Many older people who live alone, and families who can't keep a dog, miss being greeted by one. They need a furry companion robot: a seated puppy that doesn't walk, but looks round, nods, tilts its head, moves its eyes, blinks and wags. It should feel stroking on head, back and chest, turn to a voice, see who is in front of it, bark, and be warm to hold. It lives on laps and carpets, and children will pull at it. No hardware should show, and its fur must come off for washing.

We make components on our own lines and cut our own tools. A tool that serves three years' output is welcome; extra kinds of parts and extra bench minutes are not.

The charging bed is already settled. It gives 15 V through two springs on the centre line, 23 mm apart front to rear, plus in front, which work 5 to 9 mm above the floor. They stand in a pocket 38 mm long, 26 mm wide behind and 18 mm in front.

| Target | Value |
|---|---|
| Volume | 30,000 a year |
| Works cost | 150 dollars at most |
| Height, width, length, head in any position | 310, 230, 350 mm at most |
| Mass | 1.7 kg at most |
| Head turn | 40° each way or more |
| Nod | 20° up, 15° down or more |
| Head tilt | 15° each way or more |
| Running time, warmth on | 3 h |
| Heat source under the fur | 38 °C |
| Pull on any part a child can grip (EN 71-1) | 90 N |
| Hand pressing on the head | 30 N |
| Lifting by a leg | 30 N |
| Eyelid closing on a finger | 2 N at most |
| Bearing of a voice | within 30° |

**Design reasoning**

**What laps and children ask of it**

I measure from the floor, with the neck axis at x = y = 0, the puppy facing -y and its left at +x. The hard cases come from hands, not from motion. A 90 N pull on the nose, 218 mm up, puts 90 × 86.5 mm = 7.8 N m on an upper neck bearing at 131.5 mm. A 30 N hand on the back of the head, 60 mm behind the nod axis, asks 1.8 N m. Moving the head asks far less: with an estimated 0.3 kg, even 60 mm off its axis, it needs 0.18 N m. So I size drives for motion, and let the head give way to stops under force.

**Three axes inside one throat**

Servos in the torso with push rods would lighten the head. But with rod ends 25 mm from the axis, a 40° turn carries them 17 mm sideways. A 60 mm rod then leans 17° and loses 2.5 mm of height, so that turn also nods the head by nearly 6°. I stack the axes instead: turn, then nod at 160 mm, then tilt at 182 mm. The nod and tilt servos, 34 × 20 × 23 mm each, sit crosswise on one block.

A turn servo on the neck axis would block the way for the head's wires. It stands 30 mm behind and drives a hollow post through 24 and 36 teeth of module 1. Its stall torque of 1.2 N m loads a tooth with 1.2 / 0.012 = 100 N, or about 37 MPa over 8 mm of face. Acetal runs on nylon there.

All three neck axes use the same bus servo, which the cost aim favours over three kinds. Turning gets 0.55 N m continuous, against an allowance of 0.25 for inertia, sleeve and wires. Nod gets 0.4, which leaves 0.22 for sleeve and wires after the head's weight. Tilt gets the same with a shorter lever.

**A neck that yields before it breaks**

The post runs in two 15 × 24 × 5 bearings, 21.5 mm apart. The nose pull loads them with about 360 and 450 N, below the roughly 1 kN static rating of that size. At the upper bearing the post is 14.9 mm outside and 8.1 inside, so 7.8 N m gives 26 MPa. Glass-filled nylon suits post, block and yoke. The post's fork floor, where the bore flares, needs a test.

Opposite the horns of the nod and tilt servos, steel pins run in 4 × 9 × 4 bearings. Horns on the block meet a shoulder in each fork 2° beyond the travel. The hand's 1.8 N m beats the nod servo's 1.2, so the head sinks to its stop.

**Blinking without pinching**

One servo per eye would allow a squint and cost a fourth small servo to buy and centre. The eyes only ever look together, so one micro servo turns both through a tie bar. That bar widens at its knee, where the servo bends it.

Both lids share one bar and one servo. A rigid link could press a finger with 0.18 N m / 12.5 mm = 14 N. I make the link a bow spring, whose pin moves at most 12.2 mm. A bow 2 mm thick, of 0.17 N/mm, would push with 2.1 N. At the outer corner of the eye, where the lever is only 5.8 mm, the lid would then press 2.1 × 9 / 5.8 = 3.3 N. So the bow is 1.6 mm thick, which gives 0.17 × 0.8³ = 0.09 N/mm. It pushes with 1.1 N, and the lid presses 1.1 × 9 / 12.5 = 0.8 N at its middle and 1.1 × 9 / 5.8 = 1.7 N at that corner.

**A tail that gets grabbed**

Fixed straight to its servo, the tail would strip the gears: 20 N at 35 mm from the wag axis is 0.7 N m, against 0.18. A detent clutch slips at about 0.14 N m, above the working 0.08. The rocker has two bearings in the torso, so the servo carries torque only, and lugs stop it at 32°.

**Hard body, soft legs**

The torso splits along its middle. The neck chassis and tail bracket slot into ribs of both halves, so closing six screws locks both drives. A split into top and bottom would leave the neck on one half. The torso is flame-retardant ABS because of the battery, the skull plain ABS, and the chassis PC-ABS for toughness.

One polypropylene leg core serves all four legs, on two screws each. Foam pads give the legs their shape.

**Fur that comes off**

Glued fur would be simpler to fit, but can't be washed. The body coat is one sewn suit with a zip along belly and chest; the head coat is a hood with a zip at the nape and a hook-and-loop patch at the brow. Pile hides zips and seams. A pleated sleeve of smooth white stretch cloth closes the neck against fingers. Cable ties hold it, so it can only be wiped, and pile there could never be washed.

**Warmth, supply and the bed**

Three hours from 35 Wh allows 11.7 W. The heater takes 5 W, which leaves 6.7 W for everything else. Two cells instead of four would leave 0.8 W, so the pack has four. It stands upright in the rear of the belly.

The heating mat lies on the back under the coat, with thermistor, thermostat and thermal fuse. A keel reaches down through the belly fur to meet the bed. At its root it is 24 mm wide behind and 16 in front, so it can't enter reversed. Its contacts lie 6.8 mm above the floor, and the power switch hides in a saddle between them.

**Senses and wires**

The camera looks through the black nose, where a lens is hard to see. Two microphones 44 mm apart at the back of the skull and one 78 mm ahead of them tell front from rear, which two alone can't. Copper-plated cloth on the shells senses a hand through 5 mm of fur. The speaker sits behind slots in the chest.

Power and main boards lie in the flanks. A third board in the head gathers its sensors and small servos, so one 4 mm harness of twelve cores passes the 8 mm bore. It twists in the post and bends in a free loop behind the block.

**Tools for 90,000 puppies**

A tool of, say, 20,000 dollars adds 0.22 dollars a piece over three years. Printing a torso half would take machine time every time. So plastics are injection moulded, with walls near 2 mm, draft, and slides where bores cross the opening. Pins and contacts are headed from wire. Coats are cut flat, sewn and trimmed on formers. Servos, bearings, battery, heater, camera, speaker, zips and screws are bought.

**Building and opening it**

Neck drive, tail drive and eye unit are built on the bench. The drives go into the right torso half, the flank boards are linked, and the left half closes over them. Heater, battery and belly plugs mate at the battery's window. Then come belly cover, legs, eye unit, neck sleeve, skull, pads and coats. For a new battery, the user's service shop takes off the body coat and undoes four screws.

**Verdicts**

- Volume: not shown; moulding, sewing and bench hours must be worked out for 30,000 a year.
- Works cost: not costed; it must be, against 150 dollars, before release.
- Size: met, about 280 × 200 × 317 mm with the head bowed, within 310 × 230 × 350.
- Mass: met on an estimate of 1.5 kg against 1.7; to be weighed.
- Turn, nod, tilt: met, with 45° each way, 25° up and 20° down, and 20° each way, against 40°, 20° and 15°, and 15°. A full nod presses the fur collar aside.
- Three hours: to be tested, once the mean draw beside the heater is summed against 6.7 W.
- 38 °C: to be tested with the coat on. The thermostat opens only at 45 °C: is that allowed if the control fails, or must it open lower?
- 90 N pull: missed at the tail by calculation. Pulled back at its tip, the core bends with 90 × 49 mm = 4.4 N m at its hub. Over a section modulus of 52 mm³ that is 85 MPa, well over twice polypropylene's yield, so it needs a stronger plastic or section. Every other part is to be tested. The cemented eye rims and sewn ears are the most doubtful of these.
- 30 N on the head: to be tested. The servo can't hold it and the head yields by intent; one sharp corner of the block is a stress raiser and must be rounded.
- 30 N on a leg: to be tested; each screw carries 15 N in a straight pull, but 30 × 68 / 6 / 2 = 170 N when the foot is pulled outward.
- Lid on a finger: met by calculation, with 0.8 N at the lid's middle and 1.7 N at the outer corner of the eye. A bow 0.09 mm thicker would reach the 2 N limit, so its drawing must prevent that; both corners, and whether the lids close briskly on so soft a spring, are to be tested.
- Voice bearing: to be tested.
- Touch, sight and bark: to be tested with the coats on.
- Washing: met, as all the fur is on the two coats. The neck sleeve has no pile and is wiped in place, though a plain band shows when the head lifts.
- Hidden hardware: met while the puppy sits, apart from the lens; from below, the keel can be seen. The camera needs a clear view and the bed needs bare contacts: may these two show?
- Charging bed: to be tested. The keel fits the pocket, but its contacts stay in the springs' range only while foam and fur sink by less than 1.8 mm.

Please don't release the model for production until the lid spring has passed its finger test.

The harness bends at about three diameters at full nod and tilt, so its life also needs a test.

design.py (build123d, millimetres) builds the pieces and their assembly, and ends with product, the parts list, where each made piece names the folder of its shop programs. Its other words: bodies: what moves as one, the first standing still; joins: how the copies of a body hold; joints: a tree, each at 0 in the pose drawn; loops: pins that close a linkage; couples: gears, screws, belts and cables; cables: drawn only; order: each copy with the way it comes from, and how far; show: about six seconds of the product at work; slings: cloth or cord fast to two bodies; bends: pressed aside as the other moves; carries: the load of its use; yearly: how many are made in a year; spec: the ratings, loads, sizes and flows of such a product; turn: leaves its place by turning; drives: what moves each axis. Part 1 of 3:

FILE: design.py
import math
from bisect import bisect
from collections import namedtuple
from functools import cache
from itertools import accumulate

from build123d import *


HEAD_TURN = 16
GAZE = 10

# ---- Outer form, with the fur. Each row is an egg that is blended into those before it; in pairs where x isn't 0.
# x, y, z, half width, half length, half height, pitch, roll, blend
CHEST = (0, 14, 113, 59, 62, 60, 0, 0, 1)
BELLY = (0, 77, 79, 55, 85, 56, -30, 0, 40)
PAUNCH = (0, 84, 48, 38, 46, 36, 0, 0, 16)
NECK = (0, 0, 160, 45, 45, 52, 0, 0, 22)
RUFF = (0, -1.5, 178, 43, 43, 40, 0, 0, 6)
RUMP = (0, 146, 66, 46, 44, 44, 0, 0, 28)
SHOULDER = (38, 3, 98, 28, 35, 46, -20, 0, 22)
HAUNCH = (42, 129, 39, 35, 40, 44, 0, 0, 26)
SHIN = (39, -17, 63, 27, 24, 58, -27, 0, 20)
FRONT_PAW = (39, -43, 20, 31, 30, 25, 0, 0, 20)
HIND_PAW = (60, 98, 19, 27, 33, 24, 0, 0, 14)
TAIL_ROOT = (0, 191, 102, 20, 19, 39, -24, 0, 18)
TAIL_TIP = (0, 198, 129, 18, 18, 21, 0, 0, 10)
CRANIUM = (0, 9, 230, 58, 53, 49, 0, 0, 1)
CHEEKS = (0, -3, 203, 55, 50, 33, 0, 0, 14)
MUZZLE = (0, -42, 202, 42, 31, 22, 0, 0, 20)
BRIDGE = (0, -44, 218, 19, 33, 17, 8, 0, 20)
FLEW = (22, -38, 194, 28, 29, 23, 0, 0, 14)
CHIN = (0, -38, 180, 33, 30, 19, 0, 0, 8)
EAR_MIDDLE = (0, 3, 13, 13, 25, 24, 0, 0, 1)  # these three in the ear's own frame
EAR_LOBE = (0, -1, -12, 15, 38, 28, 0, 0, 18)
EAR_ROOT = (-8, 2, 36, 13, 18, 24, 0, -29, 18)
EAR_FOLD = ((14, -3, 16), (12.5, -19, -7), 3.5, 8)  # creases: start, end, depth, width; this one behind the ear's rolled front edge
LIP_CREASE = ((15, -67.5, 189.5), (31, -59, 181), 2.6, 4.2)  # from a corner of the mouth, between flew and chin
EAR_AT, EAR_SPLAY, EAR_FLARE, EAR_SWING = (72, 7, 217), -28, -25, 6
EYE_AT, SOCKET_SPLAY, SOCKET_RISE = (19.5, -31, 230), 24, 12  # the left eyeball's centre, and the way its socket faces
RIM_FRONT, SOCKET_R, SOCKET_BLEND = 9.3, 30, 14
PAIR_BLEND, SOLE_BLEND, STOP_BLEND, END_BLEND = 12, 10, 12, 30

# ---- Coat
FUR = 5  # backing and laid pile, as one smooth layer
TAIL_FUR = 3  # a lighter pile on a stretch backing, which gives to the wag
WAIST_Y = 52  # seam behind the shoulders, hidden in the pile
INSEAM_X, INSEAM_DOWN, INSEAM_BACK = 30, 24, 25  # seam round the inside of a front leg, hidden in the pile
COLLAR_Z = 185  # top of the neck, inside the head
CROWN_SEAM_Y = 9
EYE_OPENING = 25  # bound with elastic, and stretched over the eye's rim
TAIL_AT, TAIL_RISE, TAIL_FADE = (0, 173, 85), 35, 8  # the tail's root seam and its axis
COLLAR_AT, COLLAR_D, COLLAR_TOP = -1.5, 90, 197  # the head's coat overlaps the neck's
EAR_CUT = ((51, 170), (51.5, 212), (53, 230), (50.5, 244), (45, 254), (36, 264), (36, 290))  # x, z of the ear's sewn edge
EAR_SEAM = ((-1, -60), (-1, 14), (-30, 70))  # x, z in the ear's frame, between its two panels
FILL_LOFT, FILL_TOP, FILL_INSIDE = 1.5, 138, 14  # the fibre fill ends where it is thinner than this, higher, or nearer the middle
ZIP_WIDE, ZIP_DEPTHS = 5, (3.2, 4.6)  # concealed zips, bedded in the backing
BELLY_ZIP = ((88, 11), (70, 14), (52, 22), (30, 40), (0, 53), (-28, 68), (-44, 95), (-47, 125), (-45, 155), (-44, 182))  # y, z
NAPE_ZIP = ((49, 200), (58, 213), (62, 230), (58, 249), (47, 265), (30, 275))  # y, z
PATCH = 0.5  # touch cloth, heater and hook-and-loop
CROWN_PATCH, BROW_PATCH = (-20, 20, -20, 8.7, 250, 290), (-6.5, 6.5, -60, 0, 235, 246)  # x, x, y, y, z, z
BACK_PATCH, CHEST_PATCH, HEATER_PATCH = (0.3, 28, 118, 150, 85, 130), (0.3, 15, -60, -14, 55, 94), (-30, 30, 66, 114, 100, 170)

# ---- Neck guard, and the two beaded collars that it is tied to
NECK_Y, THROAT_Z, THROAT_R, RING_Z, RING_R, HEM_Z = -1, 148, 34.5, 192, 33, 199.2
BEAD, GROOVE_HIGH = 1.5, 6.5
GUARD_T, PLEATS, PLEAT_R = 1.5, 3, (32.5, 37.3)
RING_POSTS = ((0, -32), (24, 19), (-24, 19))
RING_LUGS, RING_LUG = 3, (5, 6)  # their reach and width; hem and tie are pushed up to them
GUARD_TIE, HARNESS_TIE = (3.6, 1.2, 6.4, 6.2, 4.6), (2.5, 1, 5, 4.7, 3.6)  # cable ties: strap width and thickness, head length, width and height

# ---- Mouldings and screws
WALL, RIB, PLATE, DRAFT, PLAY = 2, 1.8, 2.5, 0.6, 0.2
RUN = 0.3  # between mouldings that turn in each other
SHELL_DEPTH = FUR + PLAY
BIG_PILOT, BIG_CLEAR, BIG_BOSS = 2.1, 2.8, 5.4  # for thread-forming screws 2.6 x 8
PILOT, PILOT_DEEP, CLEAR, BOSS = 1.6, 7.2, 2.2, 4.2  # for thread-forming screws 2 x 8 and M2
WELL, WELL_FLOOR, SPIGOT = 5.6, 2.5, 1  # a closing screw's well, its floor, and how far the boss opposite enters it
LAP = 3  # a plate and a shell's rib are each slotted this deep into the other
LEAD_IN, LEAD_ANGLE = 1.2, 30  # at the mouths of those slots

# ---- Torso
FLOOR_Z = 31
TORSO_SCREWS = ((-28, 137), (14, 68), (60, 46), (156, 43), (140, 93), (68, 128))  # y, z
TORSO_LEADS = ((-22, 60), (124, 115))  # y, z of the notches for the leads of chest and back cloth
HEATER_LEAD, HEATER_WINDOW = (100, 130), (12, 7)  # the heater's plug passes here, and is mated at the battery's window
SPEAKER_Y, SPEAKER_Z, SPEAKER_D, SPEAKER_H, SPEAKER_RIM, SPEAKER_OPEN = -27, 108, 40, 5.5, 1.2, 35
GRILLE_SLOTS, GRILLE_PITCH, GRILLE_HIGH, GRILLE_HALF = 5, 5.5, 3, 13
PACK_Y, PACK_SIDE, PACK_HIGH, CELL_D = 109, 38, 68, 19  # four 18650 cells in their sleeve
PACK_Z, PACK_RIB_Z = FLOOR_Z + WALL, 80
WINDOW_Y = (85, 128.5)
PLUG_SIZE, PLUG_AT = (15.6, 7.5, 26), (0, 85, 52)
HEATER_PLUG_SIZE, HEATER_PLUG_AT, BELLY_PLUG_SIZE, BELLY_PLUG_AT = (11, 6, 18), (7, 74, 66), (9, 6, 18), (-7, 74, 52)
LINK_LOOP, LINK_Y, LINK_Z = 16, 47.5, 83  # a full turn of slack in the cable between the flank boards
CLEAT_AT = (8, 17, 80)  # it grips the harness below the post
PAD_SIZE, PAD_X = (7, 34, 3), 14.5
COVER_OUTLINE = ((13, 76), (23, 88), (23, 126), (14, 139))  # x, y
COVER_SCREWS = ((10, 80.5), (10, 134))
KEEL_SIZE, KEEL_TAPER, KEEL_Z = (24, 36), 8, 8  # it stands through the fur, and is narrower in front, so that it enters the dock one way only
SWITCH_SUNK, SWITCH_BAY = 3, 10  # the lever lies in a saddle between the contacts, clear of the dock
CONTACT_PITCH, CONTACT_HEAD, CONTACT_HEAD_H, CONTACT_D, CONTACT_L = 23, 6.5, 1.2, 3, 6
SWITCH_SIZE, SWITCH_LEVER, SWITCH_TRAVEL = (8.6, 4.4, 4.5), (2, 1.5, 4), 2
BOARD_T, BOARD_SIZE, BOARD_HOLES, BOARD_AT = 1.6, (56, 44), (49, 37), (30, 55, 84.5)  # the two boards in the flanks
# Where each board's sockets stand, from its middle
POWER_SOCKETS = {"battery": (-13, 17), "heater": (3, 18), "belly": (-24, 7), "tail": (-15, -18), "link": (7, -17.5)}
MAIN_SOCKETS = {"link": (-2, -17.5), "harness": (-23.5, 0), "speaker": (-16, -18.5), "chest": (-17, 18.5), "turn": (-7, 18), "back": (3, 18.5)}
HEAD_SOCKETS = {"harness": (8, -8), "camera": (-5, -8.5), "lids": (-14, -8.5), "gaze": (20.5, 0), "neck": (-20.5, 0), "crown": (-14, 9), "front mic": (-4, 9), "right mic": (5, 9), "left mic": (14, 9)}

# ---- Legs
FRONT_HIP, FRONT_SLANT, HIND_HIP, HIND_SLANT = (42.5, -11, 79), 26, (47, 131, 56), 48
CORE_LONG, CORE_ABOVE, CORE_HEAD, CORE_FOOT, CORE_DEEP = 62, 6.5, 25, 14, 11
HIP_PITCH, HIP_RIB, PAD_TOP = 14, (2.4, 15), 22

# ---- Neck
SERVO_SIZE, SERVO_AXIS, SERVO_HOLES = (34, 20, 23), 9.5, (30, 16)  # case; its axis lies 9.5 from one end
HORN_D, HORN_TOP, HORN_PCD, HORN_PILOT = 16, 3, 12, 5
DECK_Z, DECK_HALF, DECK_RIBS = 107.5, 44.5, (-6, 46)
TOWER_D, TOWER_TOP = 28, 134
BEARING_BIG, BEARING_SMALL = (15, 17.9, 24, 5), (4, 5.6, 9, 4)  # 6802 and 684: bore, inner ring, outside, width
MODULE, GEAR_TEETH, PINION_TEETH, BACKLASH, GEAR_Z, GEAR_WIDE = 1, 36, 24, 0.15, 97.5, 8
PINION_Y = MODULE * (GEAR_TEETH + PINION_TEETH) / 2
POST_FOOT, POST_BORE, POST_FLATS, CLIP_GROOVE, CLIP_SLOT = 94.5, 8, 12.4, 14.3, 1.1  # groove to DIN 471
FORK_Z, FORK_HALF, FORK_R, POST_FLOOR = 135.5, 17, 9.5, 3.5
POST_MOUTH, SADDLE_D, SADDLE_Y = 4.4, 7, 13.5  # the bore ends in a trumpet, and the harness is tied to a saddle behind it
TURN_RANGE, NOD_RANGE, TILT_RANGE, OVERRUN = (-45, 45), (-25, 20), (-20, 20), 2  # the stops lie this far beyond
STOP_ANGLE, STOP_RIB, TURN_LUG = 64, 4, (3, 5, 4.5)
SHOULDER_WIDE, SHOULDER_R, HORN_WIDE, HORN_REACH = 6, 16.5, 6, 19.5  # a shoulder in each fork, between two horns of the block
NOD_Z, TILT_Z = 160, 182
BLOCK_FACE = FORK_HALF - HORN_TOP - SERVO_SIZE[2]  # where the back of a servo lies, along its axis
PIVOT_END, PIVOT_BOSS, PIVOT_GAP = 22, 10, 0.15  # the boss takes the thrust of the arm beside it
PIVOT_L, PIVOT_HEAD, PIVOT_HEAD_H = 12, 5.6, 1.4
PIVOT_TIP, PIVOT_STEP = 3.5, (4.6, 5.2)  # the knurled tip, and the cone that leads down to it from the journal
SPINE_Y, SPINE_Z = 16.4, 157  # the block's ribs and box beam reach so far back and down
YOKE_SCREWS = (24, 11)

# ---- Head
SKULL_SEAM = ((-2, 150), (-2, 200), (0, 208), (4, 214), (7.5, 220), (9, 230), (9, 300))  # y, z, along the widest line
SKULL_CUT = ((-50, 188.5), (70, 193))  # y, z of the neck opening behind the jaw
SKULL_SCREWS = ((27, 258), (40, 202))  # x, z
FRONT_MIC, BACK_MIC = (0, -29.5, 249), (22, 48.5, 232)
CROWN_LEAD_X = -10
MIC_D, MIC_H, MIC_PORT = 6, 2.7, 2.5
NOSE_Z, NOSE_WIDE, NOSE_HIGH, NOSE_TIP, NOSE_WIDEST, NOSE_SEAT = 218, 21, 19, -86, -76, -65
CAMERA_Z, CAMERA_SIDE, CAMERA_DEEP, CAMERA_FACE, LENS_D, LENS_L = 216.5, 8.5, 4, -77.5, 6, 7
NOSE_PITCH = 12.8
MOUTH = ((0, 193.5), (13, 190.5), (7, 180), (0, 177))  # x, z
MOUTH_ROUND, MOUTH_FLOOR, MOUTH_FRONT, LINER = 3, -56, -67, 1.2
TONGUE_Z, TONGUE_WIDE, TONGUE_LONG, TONGUE_THICK, TONGUE_PITCH = 186.5, 17, 15.5, 4.2, 7

# ---- Eyes
EYE_R, IRIS_D, EYE_SPLAY = 11.2, 19, 15
EYE_BACK, EYE_BORE = 7, 15.6
LID_R, LID_T, LID_EDGE, LID_SPAN = 12, 1, 56, 97
ORBIT_R, ORBIT_FLARE, RIM_SEAT, RIM_D, RIM_OPEN, RIM_LIP = 13.5, 30, 6.8, 26, 20.8, 0.7

# ---- Eye mechanism
FRAME_Z, FRAME_RIB_X, FRAME_ENDS = 211, 33, (-24, 30)
FRAME_TOP = FRAME_Z + PLATE
FRAME_OUTLINE = ((24.5, -37.2), (28, -26), (37, FRAME_ENDS[0]), (37, FRAME_ENDS[1]), (30, FRAME_ENDS[1]), (24, 44))  # x, y
SPINDLE_D, SPINDLE_HEX, SPINDLE_FOOT, SPINDLE_COLLAR, BUSH_TOP = 8, 4.6, 208.3, 11, 216
CRANK_R, CRANK_T, CRANK_HUB, CRANK_Z = 9, 2.4, 7.5, 205.5
CRANK_SEAT = 1.7  # the eye screw's head is sunk this deep, clear of the tie bar
LINK_T, LINK_WIDE, LINK_EYE = 1.6, 4.4, 4.8
PIN_D, PIN_SHOULDER, PIN_L, PIN_HEAD, PIN_HEAD_H = 2, 2.6, 4.3, 3.6, 0.8
BOW_HIGH, BOW_WIDE, BOW_T, BOW_DEEP, BOW_FOOT = 35, 16, 1.6, 3.6, 10  # the lid link's spring
TIE_KNEE, TIE_ROUND = 11, 6  # how far the tie bar's knee stands out from the left eye's pin, and its radius outside and inside
LID_BAR, LID_HUB, LID_ARM, LID_LINK, LID_SLOPE, LID_TRAVEL = 4, 9, 15, 28, -18, 85
PILLAR_X, PILLAR_T, PILLAR_FRONT, PILLAR_SCREW_Y = 4.9, 2.6, -35.6, -19  # the screws' bosses stand behind the swing of the lids' pin
PILLAR_TOP = EYE_AT[2] + (LID_BAR + PLAY) / 2
GAZE_AT, LID_POST = (29, -5), 6
LID_AT = (EYE_AT[1] + LID_LINK * math.cos(math.radians(LID_SLOPE)), EYE_AT[2] + LID_LINK * math.sin(math.radians(LID_SLOPE)))  # y, z of the lid servo's axis
HARNESS_D, HARNESS_SLOT, HARNESS_AT = 4, (8, 14), (13.5, 17)  # the plugs pass the slot, and a bay at its end grips the harness
CAMERA_LEAD_D, CAMERA_GRIPS = 1.8, (-6, 6)  # y of the grips that hold it down under the lid crank
HEAD_BOARD_SIZE, HEAD_BOARD_AT, HEAD_BOARD_HOLES = (48, 24), (0, 31.5, 219), (42, 18)

# ---- Micro servo, about its axis, from the underside of its ears
MICRO_SIZE, MICRO_AXIS, MICRO_DOWN, MICRO_UP = (22.8, 12.2), 6.1, 15.9, 6.8
MICRO_EARS, MICRO_EAR_T, MICRO_PITCH = 32.3, 2.5, 27.8
MICRO_COLLAR, MICRO_COVER, MICRO_COLLAR_TOP, MICRO_TOP = 11.6, 5.6, 10.8, 13.8
SPLINE_D, SPLINE_ROOT, SPLINE_TEETH, SPLINE_GRIP = 4.8, 4.3, 21, 2.7
MICRO_MID = MICRO_AXIS - MICRO_SIZE[0] / 2
MICRO_HOLES = (MICRO_MID - MICRO_PITCH / 2, MICRO_MID + MICRO_PITCH / 2)
CRANK_TOP = MICRO_TOP + 1.6

# ---- Tail, along its axis from the root seam
END_WALL, TAIL_SERVO, JOURNAL_D = -1, -32, 13
DRUM_D, DRUM_FOOT, DRUM_RIB = 24, -20, -18.6  # the rocker's second bearing
WAG, WAG_LUG = 30, (16.5, 3.5, 5)  # reach, width and height of the lugs that meet the stops
CLUTCH_D, CLUTCH_DETENT, FINGERS, FINGER_SIZE = 12, 0.5, 4, (5, 1.1)  # it slips at 0.14 N m: over the working 0.08, under the servo's 0.18
BRACKET_HALF, BRACKET_WIDE, BRACKET_RIBS = 32, 20, (-6, 6)
TANG_SIZE, TANG_SCREW = (6, 10, 9), 5
SPINE_SIZE, SPINE_WEB = (3, 10), (12, 2.4)  # the tail core's cross-shaped section
TAIL_SPINE = ((181.6, 91), (192, 107), (195.5, 114), (197.5, 121), (198, 128), (198, 135), (198, 141))  # y, z
TAIL_RIBS = (16.5, 16, 16, 15.5, 14.5, 11.5)  # radii; the sleeve is stretched over them


def sind(angle):
    return math.sin(math.radians(angle))


def cosd(angle):
    return math.cos(math.radians(angle))


def tand(angle):
    return math.tan(math.radians(angle))


SOCKET_AXIS = Vector(sind(SOCKET_SPLAY) * cosd(SOCKET_RISE), -cosd(SOCKET_SPLAY) * cosd(SOCKET_RISE), sind(SOCKET_RISE))
TAIL_AXIS = Vector(0, cosd(TAIL_RISE), sind(TAIL_RISE))
TAIL_PLANE = Plane(TAIL_AT, x_dir=(1, 0, 0), z_dir=TAIL_AXIS)
EAR_PLACE = Pos(*EAR_AT) * Rot(0, 0, EAR_SPLAY) * Rot(0, EAR_FLARE, 0) * Rot(EAR_SWING, 0, 0)


# ================================================================ Sculpting
# A form is a function of x, y, z that tells how far that point lies outside it.
def blend(a, b, width):
    """The nearer of two distances, rounded over width."""
    return min(a, b) - max(width - abs(a - b), 0) ** 3 / (6 * width * width)


def egg(row):
    x0, y0, z0, a, b, c, pitch, roll, _ = row
    cp, sp, cr, sr = cosd(pitch), sind(pitch), cosd(roll), sind(roll)

    def form(x, y, z):
        x, y, z = x - x0, (y - y0) * cp + (z - z0) * sp, (z - z0) * cp - (y - y0) * sp
        u, v, w = (x * cr - z * sr) / a, y / b, (z * cr + x * sr) / c
        size = math.hypot(u, v, w) + 1e-9
        return size * (size - 1) / (math.hypot(u / a, v / b, w / c) + 1e-9)

    return form


def clay(*rows, pairs=True):
    """Eggs blended into one form."""
    eggs = [(egg(row), pairs and row[0], row[-1]) for row in rows]

    def form(x, y, z):
        far = 1e9
        for one, paired, width in eggs:
            far = blend(far, blend(one(x, y, z), one(-x, y, z), PAIR_BLEND) if paired else one(x, y, z), width)
        return far

    return form


def grown(form, limb, width):
    return lambda x, y, z: blend(form(x, y, z), limb(x, y, z), width)


def ended(form, at, way, width=END_BLEND):
    """The form, rounded off at a plane through at that faces way."""
    (x0, y0, z0), (u, v, w) = at, way
    return lambda x, y, z: -blend(-form(x, y, z), (x0 - x) * u + (y0 - y) * v + (z0 - z) * w, width)


def creased(form, start, end, depth, width):
    """The form with a soft furrow from start to end."""
    run = [b - a for a, b in zip(start, end)]

    def furrowed(*point):
        t = max(0, min(1, sum((p - a) * r for p, a, r in zip(point, start, run)) / math.hypot(*run) ** 2))
        return form(*point) + depth * math.exp(-((math.dist(point, [a + t * r for a, r in zip(start, run)]) / width) ** 2))

    return furrowed


def symmetric(form):
    return lambda x, y, z: form(abs(x), y, z)


def seated(form):
    return ended(form, (0, 0, 0), (0, 0, -1), SOLE_BLEND)


def settle(form, point):
    """The nearest point on the form, and the way out there."""
    for _ in range(2):
        x, y, z = point
        far = form(x, y, z)
        slope = Vector(form(x + 0.01, y, z) - far, form(x, y + 0.01, z) - far, form(x, y, z + 0.01) - far) * 100
        point = Vector(point) - slope * (far / slope.dot(slope))
    return point, slope.normalized()


def leave(form, path):
    """How far along path, from a start inside, the form ends."""
    near, far = 0, 4
    while form(*path(far)) < 0:
        near, far = far, far + 4
    for _ in range(16):
        middle = (near + far) / 2
        near, far = (middle, far) if form(*path(middle)) < 0 else (near, middle)
    return near


def sections(form, start, end, bow=(0, 0, 0), across=(1, 0, 0), oval=1, around=48, along=40, step=1.5):
    """Rings of (point, way out) round a spine from start to end, which bows by bow: the form's outline is followed from tip to tip on each side of the spine."""
    frame = Plane(start, z_dir=Vector(end) - Vector(start))
    w, length = frame.z_dir, (Vector(end) - Vector(start)).length
    u = (Vector(across) - w * w.dot(Vector(across))).normalized()
    outlines = []
    for k in range(around):
        side = (u * cosd(360 * k / around) * oval + w.cross(u) * sind(360 * k / around)).normalized()
        parts = list(zip(start, w, bow, side))
        spot = lambda s, r: [a + b * s + c * 4 * s / length * (1 - s / length) + d * r for a, b, c, d in parts]
        s, r, heading = -leave(form, lambda t: spot(-t, 0)), 0, 0
        points, run = [spot(s, r)], [0]
        while r >= 0:
            before, miss = heading, lambda a: form(*spot(s + step * math.sin(a), r + step * math.cos(a)))
            while abs(off := miss(heading)) > 0.002:
                heading += max(-0.3, min(0.3, off * 0.01 / max(off - miss(heading + 0.01), 0.002)))
            s, r = s + step * math.sin(heading), r + step * math.cos(heading)
            points.append(spot(s, r) if r >= 0 else spot(length + leave(form, lambda t: spot(length + t, 0)), 0))
            run.append(run[-1] + math.dist(*points[-2:]) * (1 + 5 * abs(heading - before) / step * (len(points) > 2)))
        marks = [(bisect(run, t := 0.5 + (run[-1] - 1) * i / (along - 1)) - 1, t) for i in range(along)]
        outlines.append([settle(form, [a + (b - a) * (t - run[i]) / (run[i + 1] - run[i]) for a, b in zip(points[i], points[i + 1])]) for i, t in marks])
    return list(zip(*outlines))


def lofted(rings, depth=0):
    """The solid that lies depth under those rings; its two tips are tiny flats."""
    wires, half = [], len(rings[0]) // 2
    for i, ring in enumerate(rings):
        points = [point - out * depth for point, out in ring]
        if i in (0, len(rings) - 1):
            middle, out = sum(points, Vector()) / len(points), sum((out for _, out in ring), Vector()).normalized()
            points = [point - out * (point - middle).dot(out) for point in points]
        ways = [(points[k + 1] - points[k - 1]) * 2 / 3 - (points[k + 2] - points[k - 2]) / 12 for k in (0, half)]
        sides = ((points[: half + 1], ways), (points[half:] + points[:1], ways[::-1]))
        wires.append(Wire([Edge.make_spline(side, ends, parameters=list(range(half + 1)), scale=False) for side, ends in sides]))
    return Solid.make_loft(wires)


def socketed(form):
    """The head with a shallow hollow round each eye."""
    x0, y0, z0 = Vector(EYE_AT) + SOCKET_AXIS * (RIM_FRONT + SOCKET_R)
    hollow = lambda x, y, z: math.hypot(x - x0, y - y0, z - z0) - SOCKET_R
    return lambda x, y, z: -blend(-form(x, y, z), blend(hollow(x, y, z), hollow(-x, y, z), PAIR_BLEND), SOCKET_BLEND)


def tail_form(x, y, z, rump=egg(RUMP), tail=clay(TAIL_ROOT, TAIL_TIP)):
    """The rump with the tail, which sets in behind the root seam."""
    t = max(0, min(1, ((y - TAIL_AT[1]) * cosd(TAIL_RISE) + (z - TAIL_AT[2]) * sind(TAIL_RISE)) / TAIL_FADE))
    return rump(x, y, z) + (blend(rump(x, y, z), tail(x, y, z), TAIL_ROOT[-1]) - rump(x, y, z)) * t * t * (3 - 2 * t)


TRUNK_FORM = clay(CHEST, BELLY, PAUNCH, NECK, RUMP, SHOULDER, HAUNCH)
TORSO_FORM = clay(CHEST, BELLY, PAUNCH, NECK, RUMP)
LEG_FORM = clay(SHIN, FRONT_PAW, pairs=False)
HEAD_FORM = symmetric(creased(grown(socketed(clay(CRANIUM, CHEEKS)), clay(MUZZLE, BRIDGE, FLEW, CHIN), STOP_BLEND), *LIP_CREASE))
EAR_FORM = creased(clay(EAR_MIDDLE, EAR_LOBE, EAR_ROOT, pairs=False), *EAR_FOLD)
SKULL_FORM = grown(socketed(clay(CRANIUM, CHEEKS)), clay(MUZZLE, BRIDGE, CHIN), STOP_BLEND)


@cache
def rings(name):
    """The sections of each sculpted body; limbs are the left ones."""
    if name == "forequarter":
        form = ended(seated(grown(grown(TRUNK_FORM, egg(RUFF), RUFF[-1]), LEG_FORM, SHIN[-1])), (0, WAIST_Y + END_BLEND, 0), (0, 1, 0))
        return sections(form, FRONT_PAW[:3], (0, 8, 170), bow=(14, 12, -6), across=(-1, 0, 0), around=64, along=64)
    if name == "hindquarter":
        form = ended(seated(grown(TRUNK_FORM, egg(HIND_PAW), HIND_PAW[-1])), (0, WAIST_Y - END_BLEND, 0), (0, -1, 0))
        return sections(ended(form, (0, WAIST_Y - END_BLEND, COLLAR_Z - 10), (0, -0.6, 0.8)), HIND_PAW[:3], (-10, 75, 100), bow=(-4, 14, -4), across=(-1, 0, -1), around=90, along=56)
    if name == "tail":
        return sections(tail_form, TAIL_TIP[:3], RUMP[:3], bow=(0, 9, -6), across=(0, 1, 0), around=32, along=64)
    if name == "head":
        return sections(HEAD_FORM, (0, -60, 216), (0, 40, 216), across=(0, 0, -1), around=72, along=56)
    if name == "ear":
        return sections(EAR_FORM, (0, 0, -25), (-12, 2, 44), bow=(5, 0, 0), across=(-1, 0, 0), oval=0.5, around=36, along=32)
    if name == "torso":
        return sections(TORSO_FORM, (20, 55, 98), (-20, 55, 98), across=(0, -0.5, 1), around=80, along=41)
    if name == "skull":
        return sections(SKULL_FORM, (20, -10, 215), (-20, -10, 215), across=(0, 0, -1), around=72, along=37)
    if name == "haunch":
        return sections(seated(clay(HAUNCH, HIND_PAW, pairs=False)), (60, 90, 19), (42, 135, 45), across=(-1, 0, 0), around=32, along=36)
    if name == "leg":
        return sections(seated(LEG_FORM), FRONT_PAW[:3], SHIN[:3], across=(0, 1, 0), around=24, along=28)


@cache
def sculpted(name, depth=0):
    return lofted(rings(name), depth)


# ================================================================ Features
def facing(at, way, across=None):
    return Plane(at, x_dir=across, z_dir=way)


def both(points):
    """A symmetric outline from its left half."""
    return [*points, *[(-x, y) for x, y in reversed(points) if x]]


def room_between(x0, x1, y0, y1, z0, z1):
    return Solid.make_box(abs(x1 - x0), y1 - y0, z1 - z0, Plane((min(x0, x1), y0, z0)))


class Peg(BasePartObject):
    """A boss, pin or hole of diameter d that grows by the draft along +z."""

    def __init__(self, d, length, draft=DRAFT, mode=Mode.ADD):
        solid = Solid.make_cone(d / 2, d / 2 + length * tand(draft), length) if draft else Solid.make_cylinder(d / 2, length)
        super().__init__(solid, mode=mode)


class Blade(BasePartObject):
    """A rib or pocket, wide by thick, that grows by the draft along +z."""

    def __init__(self, wide, thick, length, draft=DRAFT, mode=Mode.ADD):
        grow = length * tand(draft)
        wedge = Solid.make_wedge(wide, length, thick, -grow, -grow, wide + grow, thick + grow, facing((-wide / 2, thick / 2, 0), (0, -1, 0), (1, 0, 0)))
        super().__init__(wedge, mode=mode)


def prism(plane, points, length, taper=0):
    with BuildPart() as block:
        with BuildSketch(plane):
            Polygon(*points, align=None)
        extrude(amount=length, dir=plane.z_dir, taper=taper)
    return block.part


def mirrored(part):
    return mirror(part, Plane.YZ)


def rib_slots(seats):
    """The slots that take a plate, in the tips of a shell's ribs; their mouths flare."""
    flare = 2 * (1 + LEAD_IN) * tand(LEAD_ANGLE)
    with BuildPart() as slots:
        with Locations(*[seat.offset(-1) for seat in seats]):
            Blade(2 * RIB, PLATE + PLAY / 2, LAP + 1, 0)
            Blade(2 * RIB + flare, PLATE + PLAY / 2 + flare, 1 + LEAD_IN, -LEAD_ANGLE)
    return slots.part


def plate_slot():
    """The slot that takes a rib, in a plate's edge; its mouth flares toward +y."""
    half = (RIB + PLAY) / 2
    with BuildSketch() as slot:
        Polygon(*both([(half, -LAP - PLAY / 4), (half, -LEAD_IN), (half + (2 + LEAD_IN) * tand(LEAD_ANGLE), 2)]), align=None)
    return slot.sketch


def bead_outline(r, z):
    """r, z of the bead that keeps a tie on a collar of radius r, from its groove's end upward."""
    return [(r, z), (r + BEAD, z + 1), (r + BEAD, z + 1 + BEAD)]


# ================================================================ Coat
def layer(name, keep, top=0, bottom=FUR):
    """What lies between two depths of a sculpted body, within keep."""
    with BuildPart() as panel:
        add(sculpted(name, top) & keep)
        add(sculpted(name, bottom), mode=Mode.SUBTRACT)
    return panel.part


def largest(part):
    return max(part.solids(), key=lambda solid: solid.volume)


def inseam():
    """y, z round the inside of a front leg, below the armpit."""
    y0, z0 = FRONT_HIP[1] - INSEAM_DOWN * sind(FRONT_SLANT), FRONT_HIP[2] - INSEAM_DOWN * cosd(FRONT_SLANT)
    return [(-90, -10), (INSEAM_BACK, -10), *[(y, z0 - (y - y0) * tand(FRONT_SLANT)) for y in (INSEAM_BACK, -90)]]


def inside_of_leg():
    return prism(Plane.YZ.offset(-1), inseam(), INSEAM_X + 1)


@cache
def make_forequarter_left():
    with BuildPart() as keep:
        add(room_between(0, 100, -100, WAIST_Y, -10, COLLAR_Z))
        add(inside_of_leg(), mode=Mode.SUBTRACT)
    return layer("forequarter", keep.part)


@cache
def make_inner_leg_left():
    return layer("forequarter", inside_of_leg())


def make_inner_leg_right():
    return mirrored(make_inner_leg_left())


def make_forequarter_right():
    return mirrored(make_forequarter_left())


@cache
def make_hindquarter_left():
    with BuildPart() as panel:
        add(layer("hindquarter", room_between(0, 100, WAIST_Y, 220, -10, COLLAR_Z)))
        with Locations(TAIL_PLANE):
            Blade(120, 120, 40, 0, Mode.SUBTRACT)
        with Locations((0, PACK_Y, 0)):
            Blade(KEEL_SIZE[0] + 1, KEEL_SIZE[1] + 1, FLOOR_Z, 0, Mode.SUBTRACT)  # window for the keel
    return panel.part


def make_hindquarter_right():
    return mirrored(make_hindquarter_left())


def make_tail_sleeve():
    """In the tail's frame. Its root is sewn to the body coat and stands still; the cloth above it is cut with ease, and bends with the core."""
    with BuildPart() as sleeve:
        add(TAIL_PLANE.to_local_coords(layer("tail", Solid.make_cylinder(70, 100, TAIL_PLANE), 0, TAIL_FUR)))
    return sleeve.part


def mouth_outline(grow=0):
    with BuildSketch() as outline:
        Polygon(*both(MOUTH)[::-1], align=None)
        fillet(outline.vertices(), MOUTH_ROUND)
        if grow:
            offset(amount=grow)
    return outline.sketch


def socket_plane(side, along=0):
    """At an eye's centre, facing out of its socket."""
    way = Vector(side * SOCKET_AXIS.X, SOCKET_AXIS.Y, SOCKET_AXIS.Z)
    return facing((side * EYE_AT[0], *EYE_AT[1:]), way, Vector(0, 0, 1).cross(way)).offset(along)


def head_panel(y0, y1):
    with BuildPart() as panel:
        add(layer("head", room_between(-80, 80, y0, y1, 150, 300)))
        with Locations((0, COLLAR_AT, COLLAR_TOP - 50)):
            Peg(COLLAR_D, 50, 0, Mode.SUBTRACT)
    return panel.part


def make_face_coat():
    with BuildPart() as panel:
        add(head_panel(-100, CROWN_SEAM_Y))
        with Locations(socket_plane(1, -3), socket_plane(-1, -3)):
            Peg(EYE_OPENING, 30, 0, Mode.SUBTRACT)
        with Locations(facing((0, NOSE_SEAT + 10, NOSE_Z), (0, -1, 0))):
            Peg(NOSE_HIGH, 40, 0, Mode.SUBTRACT)
        with BuildSketch(Plane.XZ.offset(-MOUTH_FLOOR)):
            add(mouth_outline())
        extrude(amount=30, mode=Mode.SUBTRACT)
    return panel.part


def make_nape_coat():
    return head_panel(CROWN_SEAM_Y, 100)


@cache
def ear_body(depth):
    with BuildPart() as ear:
        add(EAR_PLACE * sculpted("ear", depth))
        add(prism(Plane.XZ.offset(-80), [*EAR_CUT, (0, EAR_CUT[-1][1]), (0, EAR_CUT[0][1])], 160), mode=Mode.SUBTRACT)
    return ear.part


def beside_ear_seam(side):
    """x, z in the ear's frame of all that lies outside its seam (side 1) or inside (side -1)."""
    return [*EAR_SEAM, (side * 60, EAR_SEAM[-1][1]), (side * 60, EAR_SEAM[0][1])]


@cache
def ear_panel(side):
    with BuildPart() as panel:
        add(ear_body(0))
        add(EAR_PLACE * prism(Plane.XZ.offset(-80), beside_ear_seam(-side), 160), mode=Mode.SUBTRACT)
        add(EAR_PLACE * sculpted("ear", FUR), mode=Mode.SUBTRACT)
    return panel.part


def make_ear_left():
    return ear_panel(1)


def make_ear_right():
    return mirrored(ear_panel(1))


def make_inner_ear_left():
    return ear_panel(-1)


def make_inner_ear_right():
    return mirrored(ear_panel(-1))


@cache
def make_ear_fill_left():
    with BuildPart() as wad:
        add(ear_body(FUR))
        add(sculpted("head"), mode=Mode.SUBTRACT)
    return largest(wad.part)


def make_ear_fill_right():
    return mirrored(make_ear_fill_left())


def fill(name, keep, leg):
    """Fibre that is shut in a pocket of the coat's lining, within keep: it lies between coat and torso, and round that leg's core and bosses."""
    with BuildPart() as wad:
        add(sculpted(name, FUR) & keep)
        add(sculpted("torso", SHELL_DEPTH - FILL_LOFT) & room_between(-90, 90, -90, 220, FLOOR_Z - 2 * WALL - PLAY, 230), mode=Mode.SUBTRACT)
        with BuildSketch(facing((0, leg.origin.Y, leg.origin.Z), (1, 0, 0), leg.y_dir)):
            add(leg_outline(-PLAY))
        extrude(amount=leg.origin.X + CORE_DEEP + PLAY, mode=Mode.SUBTRACT)
    return largest(wad.part)


@cache
def make_shoulder_fill_left():
    leg = hip(FRONT_HIP, FRONT_SLANT)
    return fill("forequarter", split(room_between(FILL_INSIDE, 90, -90, WAIST_Y, 0, FILL_TOP), leg.offset(PLAY - PAD_TOP)), leg)


def make_shoulder_fill_right():
    return mirrored(make_shoulder_fill_left())


@cache
def make_haunch_fill_left():
    return fill("hindquarter", room_between(FILL_INSIDE, HIND_HIP[0] - PLAY, WAIST_Y, 220, 0, FILL_TOP), hip(HIND_HIP, HIND_SLANT))


def make_haunch_fill_right():
    return mirrored(make_haunch_fill_left())


def zip_fastener(form, line):
    """The closed coil with its slider, under the pile along the middle of a form; its tapes lie flat in the backing"""
    spots = [settle(form, (0, y, z)) for y, z in line]
    outer, inner = ([((point - out * depth).Y, (point - out * depth).Z) for point, out in spots] for depth in ZIP_DEPTHS)
    with BuildPart() as fastener:
        with BuildSketch(Plane.YZ):
            with BuildLine():
                Spline(*outer)
                Spline(*inner)
                Line(outer[0], inner[0])
                Line(outer[-1], inner[-1])
            make_face()
        extrude(amount=ZIP_WIDE / 2, both=True)
    return fastener.part


def make_belly_zip():
    return zip_fastener(grown(TRUNK_FORM, egg(RUFF), RUFF[-1]), BELLY_ZIP)


def make_nape_zip():
    return zip_fastener(HEAD_FORM, NAPE_ZIP)


def guard_section(out=0):
    """What the guard encloses: the torso's collar, the pleats, and the head's ring; out gives its outside."""
    (valley, crest), bead, top = PLEAT_R, THROAT_Z + GROOVE_HIGH, HEM_Z + 1
    start, mitre = bead + 1 + BEAD + 2 * PLAY, out / 2
    folds = [(r + out, start + (4 * k + up) * GUARD_T + (-out if up else out)) for k in range(PLEATS) for r, up in ((crest if k else THROAT_R + BEAD, 0), (valley, 0), (valley, 3), (crest, 3))]
    low = [(r + out, z - mitre) for r, z in bead_outline(THROAT_R, bead)[:2]]
    high = [(RING_R + BEAD + out, RING_Z), (RING_R + BEAD + out, RING_Z + BEAD + mitre), (RING_R + out, RING_Z + BEAD + 1 + mitre), (RING_R + out, top)]
    with BuildSketch() as section:
        Polygon((0, THROAT_Z), (THROAT_R + out, THROAT_Z), *low, *folds, (crest + out, start + 4 * PLEATS * GUARD_T), *high, (0, top), align=None)
        for r, z in folds:
            fillet(section.vertices().sort_by_distance((r, z, 0))[0], 1.4 * GUARD_T - out if r == valley + out else 0.4 * GUARD_T + out)
    return section.sketch


def make_neck_guard():
    """A pleated sleeve of smooth white stretch cloth without pile, which is wiped in place. It keeps fingers and fur out of the joints, and is the plain band that shows where the head lifts off the collar."""
    with BuildPart() as guard:
        with BuildSketch(Plane.XZ):
            add(guard_section(GUARD_T))
            add(guard_section(), mode=Mode.SUBTRACT)
            with Locations((THROAT_R / 2, THROAT_Z + 1)):
                Rectangle(THROAT_R, HEM_Z - THROAT_Z - 1, align=Align.MIN, mode=Mode.INTERSECT)
        revolve(axis=Axis.Z)
    return guard.part


def ring_lugs():
    return PolarLocations(RING_R + RING_LUG[0] / 2 - WALL + 0.5, RING_LUGS, 90)


def ring_windows():
    """The gaps in the ring's bead, through which the core forms the undersides of its lugs."""
    with BuildPart() as windows:
        with Locations(facing((0, 0, HEM_Z), (0, 0, -1), (-1, 0, 0))):
            with ring_lugs():
                with Locations((WALL - 0.5, 0)):
                    Blade(RING_LUG[0] + 0.5, RING_LUG[1] + 0.5, HEM_Z - RING_Z + 1)
    return windows.part


def make_neck_ring():
    """It hangs under the eye frame, inside the skull's rim; the guard's upper hem is tied between its bead and its lugs."""
    top = HEM_Z + BEAD
    with BuildPart() as hoop:
        with BuildSketch(Plane.XZ):
            Polygon((RING_R - WALL, RING_Z), (RING_R + BEAD, RING_Z), (RING_R + BEAD, RING_Z + BEAD), (RING_R, RING_Z + BEAD + 1), (RING_R - 0.1, top), (RING_R - WALL + 0.1, top), align=None)
        revolve(axis=Axis.Z)
        with Locations((0, 0, HEM_Z)):
            with ring_lugs():
                Blade(*RING_LUG, BEAD, -DRAFT)
        add(ring_windows(), mode=Mode.SUBTRACT)
        with Locations(*[facing((x, y - NECK_Y, FRAME_Z), (0, 0, -1)) for x, y in RING_POSTS]):
            Peg(BOSS - 0.3, FRAME_Z - RING_Z)
            Peg(PILOT, PILOT_DEEP, 0, Mode.SUBTRACT)
        with Locations(*[(x, y - NECK_Y, RING_Z) for x, y in RING_POSTS]):  # cores the posts
            Peg(PILOT + 0.3, FRAME_Z - RING_Z - PILOT_DEEP - WALL, -DRAFT, Mode.SUBTRACT)
    return hoop.part


def patch(name, *extent):
    """A skin that lies on a shell."""
    return layer(name, room_between(*extent), SHELL_DEPTH - PATCH, SHELL_DEPTH)


def make_brow_fastener():
    return patch("skull", *BROW_PATCH)


def make_crown_electrode():
    return patch("skull", *CROWN_PATCH)


def make_back_electrode():
    return mirrored(patch("torso", *BACK_PATCH))


def make_chest_electrode():
    return mirrored(patch("torso", *CHEST_PATCH))


def make_heater():
    return patch("torso", *HEATER_PATCH)


# ================================================================ Shells
# A half shell is its outside less its room, with spigots beyond the seam, less the notches and holes that its core forms.
HalfShell = namedtuple("HalfShell", "side outside room spigots notches")


def half_shell(parts):
    with BuildPart() as half:
        add(parts.outside)
        add(parts.room, mode=Mode.SUBTRACT)
        if parts.spigots:
            add(parts.spigots)
        add(parts.notches, mode=Mode.SUBTRACT)
    return half.part


def closing_screws(seats, wells):
    """At each seat, which faces into the half: a well for the screw's head, or the boss that it bites. Gives hollows, bosses, spigots and holes."""
    with BuildPart() as hollows:
        with Locations(*[seat.offset(SPIGOT + WELL_FLOOR if wells else 8) for seat in seats]):
            Peg(WELL if wells else BIG_PILOT + 0.4, 45 if wells else 32)
    with BuildPart() as bosses:
        with Locations(*[seat.offset(-SPIGOT) for seat in seats]):
            Peg(WELL + 3 if wells else BIG_BOSS + 0.4, 45)
    with BuildPart() as spigots:
        with Locations(*[seat.offset(-SPIGOT) for seat in seats]):
            Peg(BIG_BOSS - 0.8, 0.4, 45)  # lead-in
            with Locations((0, 0, 0.4)):
                Peg(BIG_BOSS, 2 * SPIGOT - 0.4)
    with BuildPart() as holes:
        with Locations(*[seat.offset(-2 * SPIGOT) for seat in seats]):
            if not wells:
                Peg(BIG_PILOT + 0.1, 11, -DRAFT)
            else:
                Peg(BIG_CLEAR, 11, 0)
                Peg(BIG_BOSS + PLAY, 3 * SPIGOT, 0)
                with Locations((0, 0, 2 * SPIGOT - 0.5)):
                    Peg(BIG_BOSS + PLAY + 2, 1, -45)  # lead-in
    return hollows.part, bosses.part, None if wells else spigots.part, holes.part


# ================================================================ Torso
def hip(at, slant, side=1):
    """A leg core's frame: its x points outward, and the leg runs down its -z."""
    return facing((side * at[0], *at[1:]), (0, sind(slant), cosd(slant)), (side, 0, 0))


def torso_limits(inset):
    """All of the left side above the floor, before the tail's wall and below the roof round the neck."""
    with BuildPart() as limits:
        add(room_between(0, 80, -80, 220, 0, 230))
        split(bisect_by=facing((0, 0, THROAT_Z - inset), (tand(DRAFT), 0, 1)), keep=Keep.BOTTOM)
        split(bisect_by=facing(TAIL_PLANE.offset(END_WALL - inset).origin, TAIL_AXIS + (tand(DRAFT), 0, 0)), keep=Keep.BOTTOM)
        split(bisect_by=facing((0, 0, FLOOR_Z + inset), (-tand(DRAFT) if inset else 0, 0, 1)), keep=Keep.TOP)
    return limits.part


def pack_window():
    """What a slide forms from below: the battery's window and the cover's pilot holes."""
    with BuildPart() as window:
        with Locations((0, sum(WINDOW_Y) / 2, FLOOR_Z - 1)):
            Blade(PACK_SIDE + 1, WINDOW_Y[1] - WINDOW_Y[0], WALL + 1.5, 0)
        with Locations(*[(x, y, FLOOR_Z - 1) for x, y in COVER_SCREWS]):
            Peg(PILOT, 8, 0)
    return window.part


def throat():
    """The left half of the beaded collar on the torso's roof, as a solid."""
    bead = bead_outline(THROAT_R, THROAT_Z + GROOVE_HIGH)
    with BuildPart() as collar:
        with BuildSketch(Plane.YZ):
            Polygon((0, THROAT_Z - 1), (THROAT_R, THROAT_Z - 1), *bead, (0, bead[-1][1] + 0.5), align=None)
        revolve(axis=Axis.Z, revolution_arc=-180)
    return Pos(0, NECK_Y) * collar.part


def across_tail(x, t, s):
    """On the left of the tail's axis, facing outward."""
    return facing(TAIL_PLANE.from_local_coords((x, t, s)), (1, 0, 0), TAIL_PLANE.y_dir)


def on_seam(y, z):
    """Just outside the torso's seam, facing inward."""
    point, out = settle(TORSO_FORM, (0, y, z))
    return facing(point - out * (SHELL_DEPTH - 1), -out, (1, 0, 0))

@cache
def torso_half(wells):
    """The parts of a half, drawn on the left."""
    out = lambda x, y, z: facing((x, y, z), (1, 0, 0), (0, 1, 0))
    hollows, bosses, spigots, holes = closing_screws([out(0, y, z) for y, z in TORSO_SCREWS], wells)
    hips = [facing(leg.from_local_coords((0, k * HIP_PITCH / 2, 0)), (-1, 0, 0), leg.z_dir) for leg in (hip(FRONT_HIP, FRONT_SLANT), hip(HIND_HIP, HIND_SLANT)) for k in (-1, 1)]
    board = [out(BOARD_AT[0], BOARD_AT[1] + i * BOARD_HOLES[0] / 2, BOARD_AT[2] + k * BOARD_HOLES[1] / 2) for i in (-1, 1) for k in (-1, 1)]
    deck = [out(DECK_HALF - 2 * LAP, y, DECK_Z + PLATE / 2) for y in DECK_RIBS]
    bracket = [across_tail(BRACKET_HALF - 2 * LAP, t, TAIL_SERVO + MICRO_EAR_T + PLATE / 2) for t in BRACKET_RIBS]
    stop = WAG_LUG[0] * sind(WAG + OVERRUN) + WAG_LUG[1] / 2 * cosd(WAG + OVERRUN) + PLATE / 2
    with BuildPart() as outside:
        add(sculpted("torso", SHELL_DEPTH) & torso_limits(0))
        add(throat())
        with Locations(*hips):  # the legs' bosses, each on a rib along the leg
            Peg(BIG_BOSS + 0.4, 15, 2 * DRAFT)
            with Locations((CORE_ABOVE - 0.5 - HIP_RIB[1] / 2, 0)):
                Blade(*HIP_RIB[::-1], 28)
        with Locations(*[seat.offset(-1) for seat in hips]):
            Peg(BIG_PILOT, 9, 0, Mode.SUBTRACT)
        add(hollows, mode=Mode.SUBTRACT)
    with BuildPart() as inside:
        add(bosses)
        with Locations(*hips):
            Peg(BIG_BOSS + 0.4, 9.5, -DRAFT)
        with Locations(*board):
            Peg(BOSS, 25)
        with Locations(*deck):
            Blade(RIB, 18, 25)
        with Locations(*bracket):
            Blade(RIB, 11, 25)
        with Locations(across_tail(0, 0, DRUM_RIB)):  # the rocker's inner bearing
            Blade(DRUM_D + 8, RIB, 45)
        with Locations(*[across_tail(DRUM_D / 2 - 3, k * stop, END_WALL - WALL - WAG_LUG[2] / 2) for k in (-1, 1)]):  # the tail's stops
            Blade(PLATE, WAG_LUG[2] + 1.5, 25)
        with Locations(out(0, SPEAKER_Y - RIB / 2 - 0.2, SPEAKER_Z)):  # baffle
            Blade(RIB, 70, 45)
        with Locations(*[out(SPEAKER_OPEN / 2 - 3, SPEAKER_Y + 1, SPEAKER_Z + k * 11) for k in (-1, 1)]):  # claws behind the speaker's rim
            Blade(4, RIB, 35)
        with Locations(out(PACK_SIDE / 2 + PLAY, PACK_Y, PACK_RIB_Z)):  # the battery's cradle
            Blade(PACK_SIDE + 10, RIB, 35)
        with Locations(*[out(7, PACK_Y + k * (PACK_SIDE / 2 + 3), PACK_RIB_Z) for k in (-1, 1)]):
            Blade(5, RIB, 45)
        with Locations(out(6, PACK_Y - 3, PACK_Z + PACK_HIGH + RIB / 2 + 0.1)):
            Blade(12, RIB, 40)
        with Locations(*[out(0, y, FLOOR_Z + 4.5) for _, y in COVER_SCREWS]):
            Blade(BOSS - 0.2, 7, 35)
        if not wells:
            with Locations(out(CLEAT_AT[0] - HARNESS_D, *CLEAT_AT[1:])):
                Blade(RIB, 8, 55)
    with BuildPart() as room:
        add(sculpted("torso", SHELL_DEPTH + WALL) & torso_limits(WALL))
        add(inside.part, mode=Mode.SUBTRACT)
    with BuildPart() as notches:
        add(holes)
        with Locations(*[seat.offset(-1) for seat in board]):
            Peg(PILOT, 8, 0)
        add(rib_slots(deck + bracket))
        with Locations((0, NECK_Y, THROAT_Z - WALL - 1)):
            Peg(2 * (THROAT_R - WALL), GROOVE_HIGH + 7, 0)
        with Locations(facing((0, SPEAKER_Y - 3, SPEAKER_Z), (0, 1, 0))):
            Peg(SPEAKER_OPEN, 8, 0)
        with Locations(facing((0, SPEAKER_Y, SPEAKER_Z), (0, 1, 0))):
            Peg(SPEAKER_D + PLAY, SPEAKER_RIM + 0.1, 0)
            with Locations((0, 0, SPEAKER_RIM + 0.1)):
                Peg(SPEAKER_D - 1.6, LEAD_IN, -45)  # the claws' lead-in
        with Locations(*[facing((GRILLE_HALF, SPEAKER_Y - 14, SPEAKER_Z + (k - (GRILLE_SLOTS - 1) / 2) * GRILLE_PITCH), (-1, 0, 0), (0, 1, 0)) for k in range(GRILLE_SLOTS)]):
            Blade(12, GRILLE_HIGH, GRILLE_HALF + 1)
        with Locations(TAIL_PLANE.offset(END_WALL - WALL - 1)):
            Peg(JOURNAL_D + PLAY, WALL + 2, 0)
        with Locations(TAIL_PLANE.offset(DRUM_RIB - RIB)):
            Peg(DRUM_D + PLAY, 2 * RIB, 0)
        if not wells:
            with Locations(out(1, *CLEAT_AT[1:])):
                Blade(2 * RIB, HARNESS_D, CLEAT_AT[0] + 2, 0)
        with Locations(on_seam(*HEATER_LEAD)):
            Blade(*HEATER_WINDOW, WALL + 2.5, 0)
        with Locations(*[on_seam(y, z) for y, z in TORSO_LEADS]):
            Peg(3, WALL + 2, 0)
    return HalfShell(room_between(0, 80, -80, 220, 0, 230), outside.part, room.part, spigots, notches.part)


def torso_shell(wells):
    with BuildPart() as shell:
        add(half_shell(torso_half(wells)))
        add(pack_window(), mode=Mode.SUBTRACT)
    return shell.part


def make_torso_left():
    return torso_shell(wells=True)


def make_torso_right():
    return mirrored(torso_shell(wells=False))


def keel_outline(inset=0):
    wide, long = KEEL_SIZE
    with BuildSketch() as outline:
        Polygon(*both([((wide - KEEL_TAPER) / 2 - inset, PACK_Y - long / 2 + inset), (wide / 2 - inset, PACK_Y + long / 2 - inset)]), align=None)
        fillet(outline.vertices(), 4 - inset)
    return outline.sketch


def make_belly_cover():
    inner = KEEL_Z + WALL
    with BuildPart() as cover:
        with BuildSketch(Plane.XY.offset(FLOOR_Z - WALL)) as plate:
            Polygon(*both(COVER_OUTLINE), align=None)
            fillet(plate.vertices(), 4)
            with Locations(*both(COVER_SCREWS)):
                Circle(CLEAR / 2, mode=Mode.SUBTRACT)
        extrude(amount=WALL)
        with BuildSketch(Plane.XY.offset(FLOOR_Z - WALL)):  # keel
            add(keel_outline())
        extrude(amount=KEEL_Z + WALL - FLOOR_Z, taper=2)
        with Locations(facing((0, PACK_Y, KEEL_Z + SWITCH_SUNK), (0, 0, -1), (1, 0, 0))):  # saddle
            Blade(2 * KEEL_SIZE[0], SWITCH_BAY, SWITCH_SUNK, 5, Mode.SUBTRACT)
        with BuildPart(mode=Mode.SUBTRACT):
            with BuildSketch(Plane.XY.offset(FLOOR_Z)):
                add(keel_outline(WALL))
            extrude(amount=inner - FLOOR_Z, taper=2)
            with Locations(facing((0, PACK_Y, inner + SWITCH_SUNK), (0, 0, -1), (1, 0, 0))):
                Blade(2 * KEEL_SIZE[0], SWITCH_BAY + 2 * RIB, SWITCH_SUNK, 5, Mode.SUBTRACT)
        with Locations((0, WINDOW_Y[0] + 1.1, FLOOR_Z), (0, WINDOW_Y[1] - 0.6 - PLAY / 2, FLOOR_Z)):  # lips that enter the window
            with Locations((-13, 0), (13, 0)):
                Blade(10, 1, 1.5, 0)
        with Locations((0, PACK_Y, inner + SWITCH_SUNK)):  # the switch's pocket
            Blade(SWITCH_SIZE[0] + 2.4, SWITCH_SIZE[1] + 2.4, 3, 0)
            Blade(SWITCH_SIZE[0] + 0.05, SWITCH_SIZE[1] + 0.05, 3, 0, Mode.SUBTRACT)
        with Locations((0, PACK_Y, KEEL_Z + SWITCH_SUNK)):
            Blade(SWITCH_LEVER[0] + SWITCH_TRAVEL + 1, SWITCH_LEVER[1] + 1, WALL, 0, Mode.SUBTRACT)
        with Locations(*[(0, PACK_Y + k * CONTACT_PITCH / 2, KEEL_Z) for k in (-1, 1)]):
            Peg(2 * CONTACT_D, WALL + 1.5, -DRAFT)
            Peg(CONTACT_D - 0.08, WALL + 1.5, 0, Mode.SUBTRACT)
    return cover.part


def shank(d, length, shoulder=None):
    """r, z of a pin from under its head to its tip. shoulder: diameter and length of a step below the head."""
    step = [(shoulder[0] / 2, 0), (shoulder[0] / 2, shoulder[1]), (d / 2, shoulder[1])] if shoulder else [(d / 2, 0)]
    return [*step, (d / 2, length - 0.4), (d / 2 - 0.2, length), (0, length)]


def headed_pin(head, head_high, below):
    """The head lies under z = 0."""
    with BuildPart() as pin:
        with BuildSketch(Plane.XZ) as outline:
            Polygon((0, -head_high), (head / 2, -head_high), (head / 2, 0), *below, align=None)
            fillet(outline.vertices().group_by(Axis.Y)[0].sort_by(Axis.X)[-1], head_high / 2)
        revolve(axis=Axis.Z)
    return pin.part


def make_charging_contact():
    return headed_pin(CONTACT_HEAD, CONTACT_HEAD_H, shank(CONTACT_D, CONTACT_L))


def make_battery_pad():
    with BuildPart() as pad:
        with BuildSketch():
            RectangleRounded(*PAD_SIZE[:2], 1)
        extrude(amount=PAD_SIZE[2])
    return pad.part


def circuit_board(size, holes):
    with BuildPart() as board:
        with BuildSketch():
            RectangleRounded(*size, 2)
            with GridLocations(*holes, 2, 2):
                Circle(CLEAR / 2, mode=Mode.SUBTRACT)
        extrude(amount=BOARD_T)
    return board.part


def make_power_board():
    return circuit_board(BOARD_SIZE, BOARD_HOLES)


def make_main_board():
    return circuit_board(BOARD_SIZE, BOARD_HOLES)


def make_head_board():
    return circuit_board(HEAD_BOARD_SIZE, HEAD_BOARD_HOLES)


# ================================================================ Legs
def leg_outline(inset=0):
    with BuildSketch() as outline:
        Polygon(*both([(CORE_FOOT / 2, -CORE_LONG), (CORE_HEAD / 2, -CORE_ABOVE), (CORE_HEAD / 2, CORE_ABOVE)]), align=None)
        fillet(outline.vertices(), 5)
        if inset:
            offset(amount=-inset)
    return outline.sketch


def make_leg_core():
    """A tapered tray; its back lies on x = 0, against the torso's bosses."""
    with BuildPart() as core:
        with BuildSketch(Plane.YZ):
            add(leg_outline())
        extrude(amount=CORE_DEEP, taper=1)
        with BuildSketch(Plane.YZ.offset(CORE_DEEP)):
            add(leg_outline(WALL))
        extrude(amount=PLATE - CORE_DEEP, taper=1, mode=Mode.SUBTRACT)
        with BuildSketch(Plane.YZ):
            with GridLocations(HIP_PITCH, 0, 2, 1):
                Circle(BIG_CLEAR / 2)
        extrude(amount=PLATE, mode=Mode.SUBTRACT)
    return core.part


def leg_pocket():
    """In the front leg's frame; it is a little smaller than the core."""
    with BuildPart() as pocket:
        for z, deep, wide in ((-CORE_LONG - 0.5, CORE_DEEP - 1, CORE_FOOT - 1), (-CORE_ABOVE, CORE_DEEP + PLAY, CORE_HEAD - 1)):
            with BuildSketch(Plane.XY.offset(z)):
                with Locations((CORE_DEEP / 2, 0)):
                    Rectangle(deep, wide)
        loft()
    return pocket.part


@cache
def make_leg_pad_left():
    """Foam between a front leg's core and its fur, in the leg's frame."""
    with BuildPart() as pad:
        add(hip(FRONT_HIP, FRONT_SLANT).to_local_coords(sculpted("leg", SHELL_DEPTH)))
        add(room_between(-50, 50, -50, 50, -PAD_TOP, 80), mode=Mode.SUBTRACT)
        add(leg_pocket(), mode=Mode.SUBTRACT)
    return pad.part


def make_leg_pad_right():
    return mirrored(make_leg_pad_left())


@cache
def make_haunch_pad_left():
    seat = hip(HIND_HIP, HIND_SLANT)
    with BuildPart() as pad:
        add(sculpted("haunch", SHELL_DEPTH) & room_between(HIND_HIP[0], 100, 50, 200, -10, 100))
        with BuildSketch(facing(seat.origin, (1, 0, 0), seat.y_dir)):  # grips the core
            add(leg_outline(2 * PLAY))
        extrude(amount=CORE_DEEP + 0.5, taper=1, mode=Mode.SUBTRACT)
    return pad.part


def make_haunch_pad_right():
    return mirrored(make_haunch_pad_left())


# ================================================================ Neck
def servo_holes():
    """The four case screws of a neck servo, about its axis; its long end lies at -x."""
    return [(SERVO_AXIS - SERVO_SIZE[0] / 2 + i * SERVO_HOLES[0] / 2, k * SERVO_HOLES[1] / 2) for i in (-1, 1) for k in (-1, 1)]


def horn_holes():
    return [(HORN_PCD / 2 * cosd(a), HORN_PCD / 2 * sind(a)) for a in range(0, 360, 90)]


TURN_SERVO = facing((0, PINION_Y, DECK_Z + PLATE), (0, 0, -1), (0, -1, 0))
NOD_SERVO = facing((FORK_HALF - HORN_TOP, 0, NOD_Z), (1, 0, 0), (0, 1, 0))
TILT_SERVO = facing((0, HORN_TOP - FORK_HALF, TILT_Z), (0, -1, 0), (1, 0, 0))


def girder(start, end, high, low, thick):
    """A rib on the chassis' deck from start to end, which falls from high to low."""
    a, b = Vector(*start, DECK_Z + PLATE), Vector(*end, DECK_Z + PLATE)
    along = (b - a).normalized()
    with BuildPart() as rib:
        with Locations(facing((a + b) / 2 + (0, 0, high), (0, 0, -1), along)):
            Blade((b - a).length, thick, high)
        if low < high:
            split(bisect_by=facing(b + (0, 0, low), along * (high - low) + (0, 0, (b - a).length - 6)), keep=Keep.BOTTOM)
    return rib.part
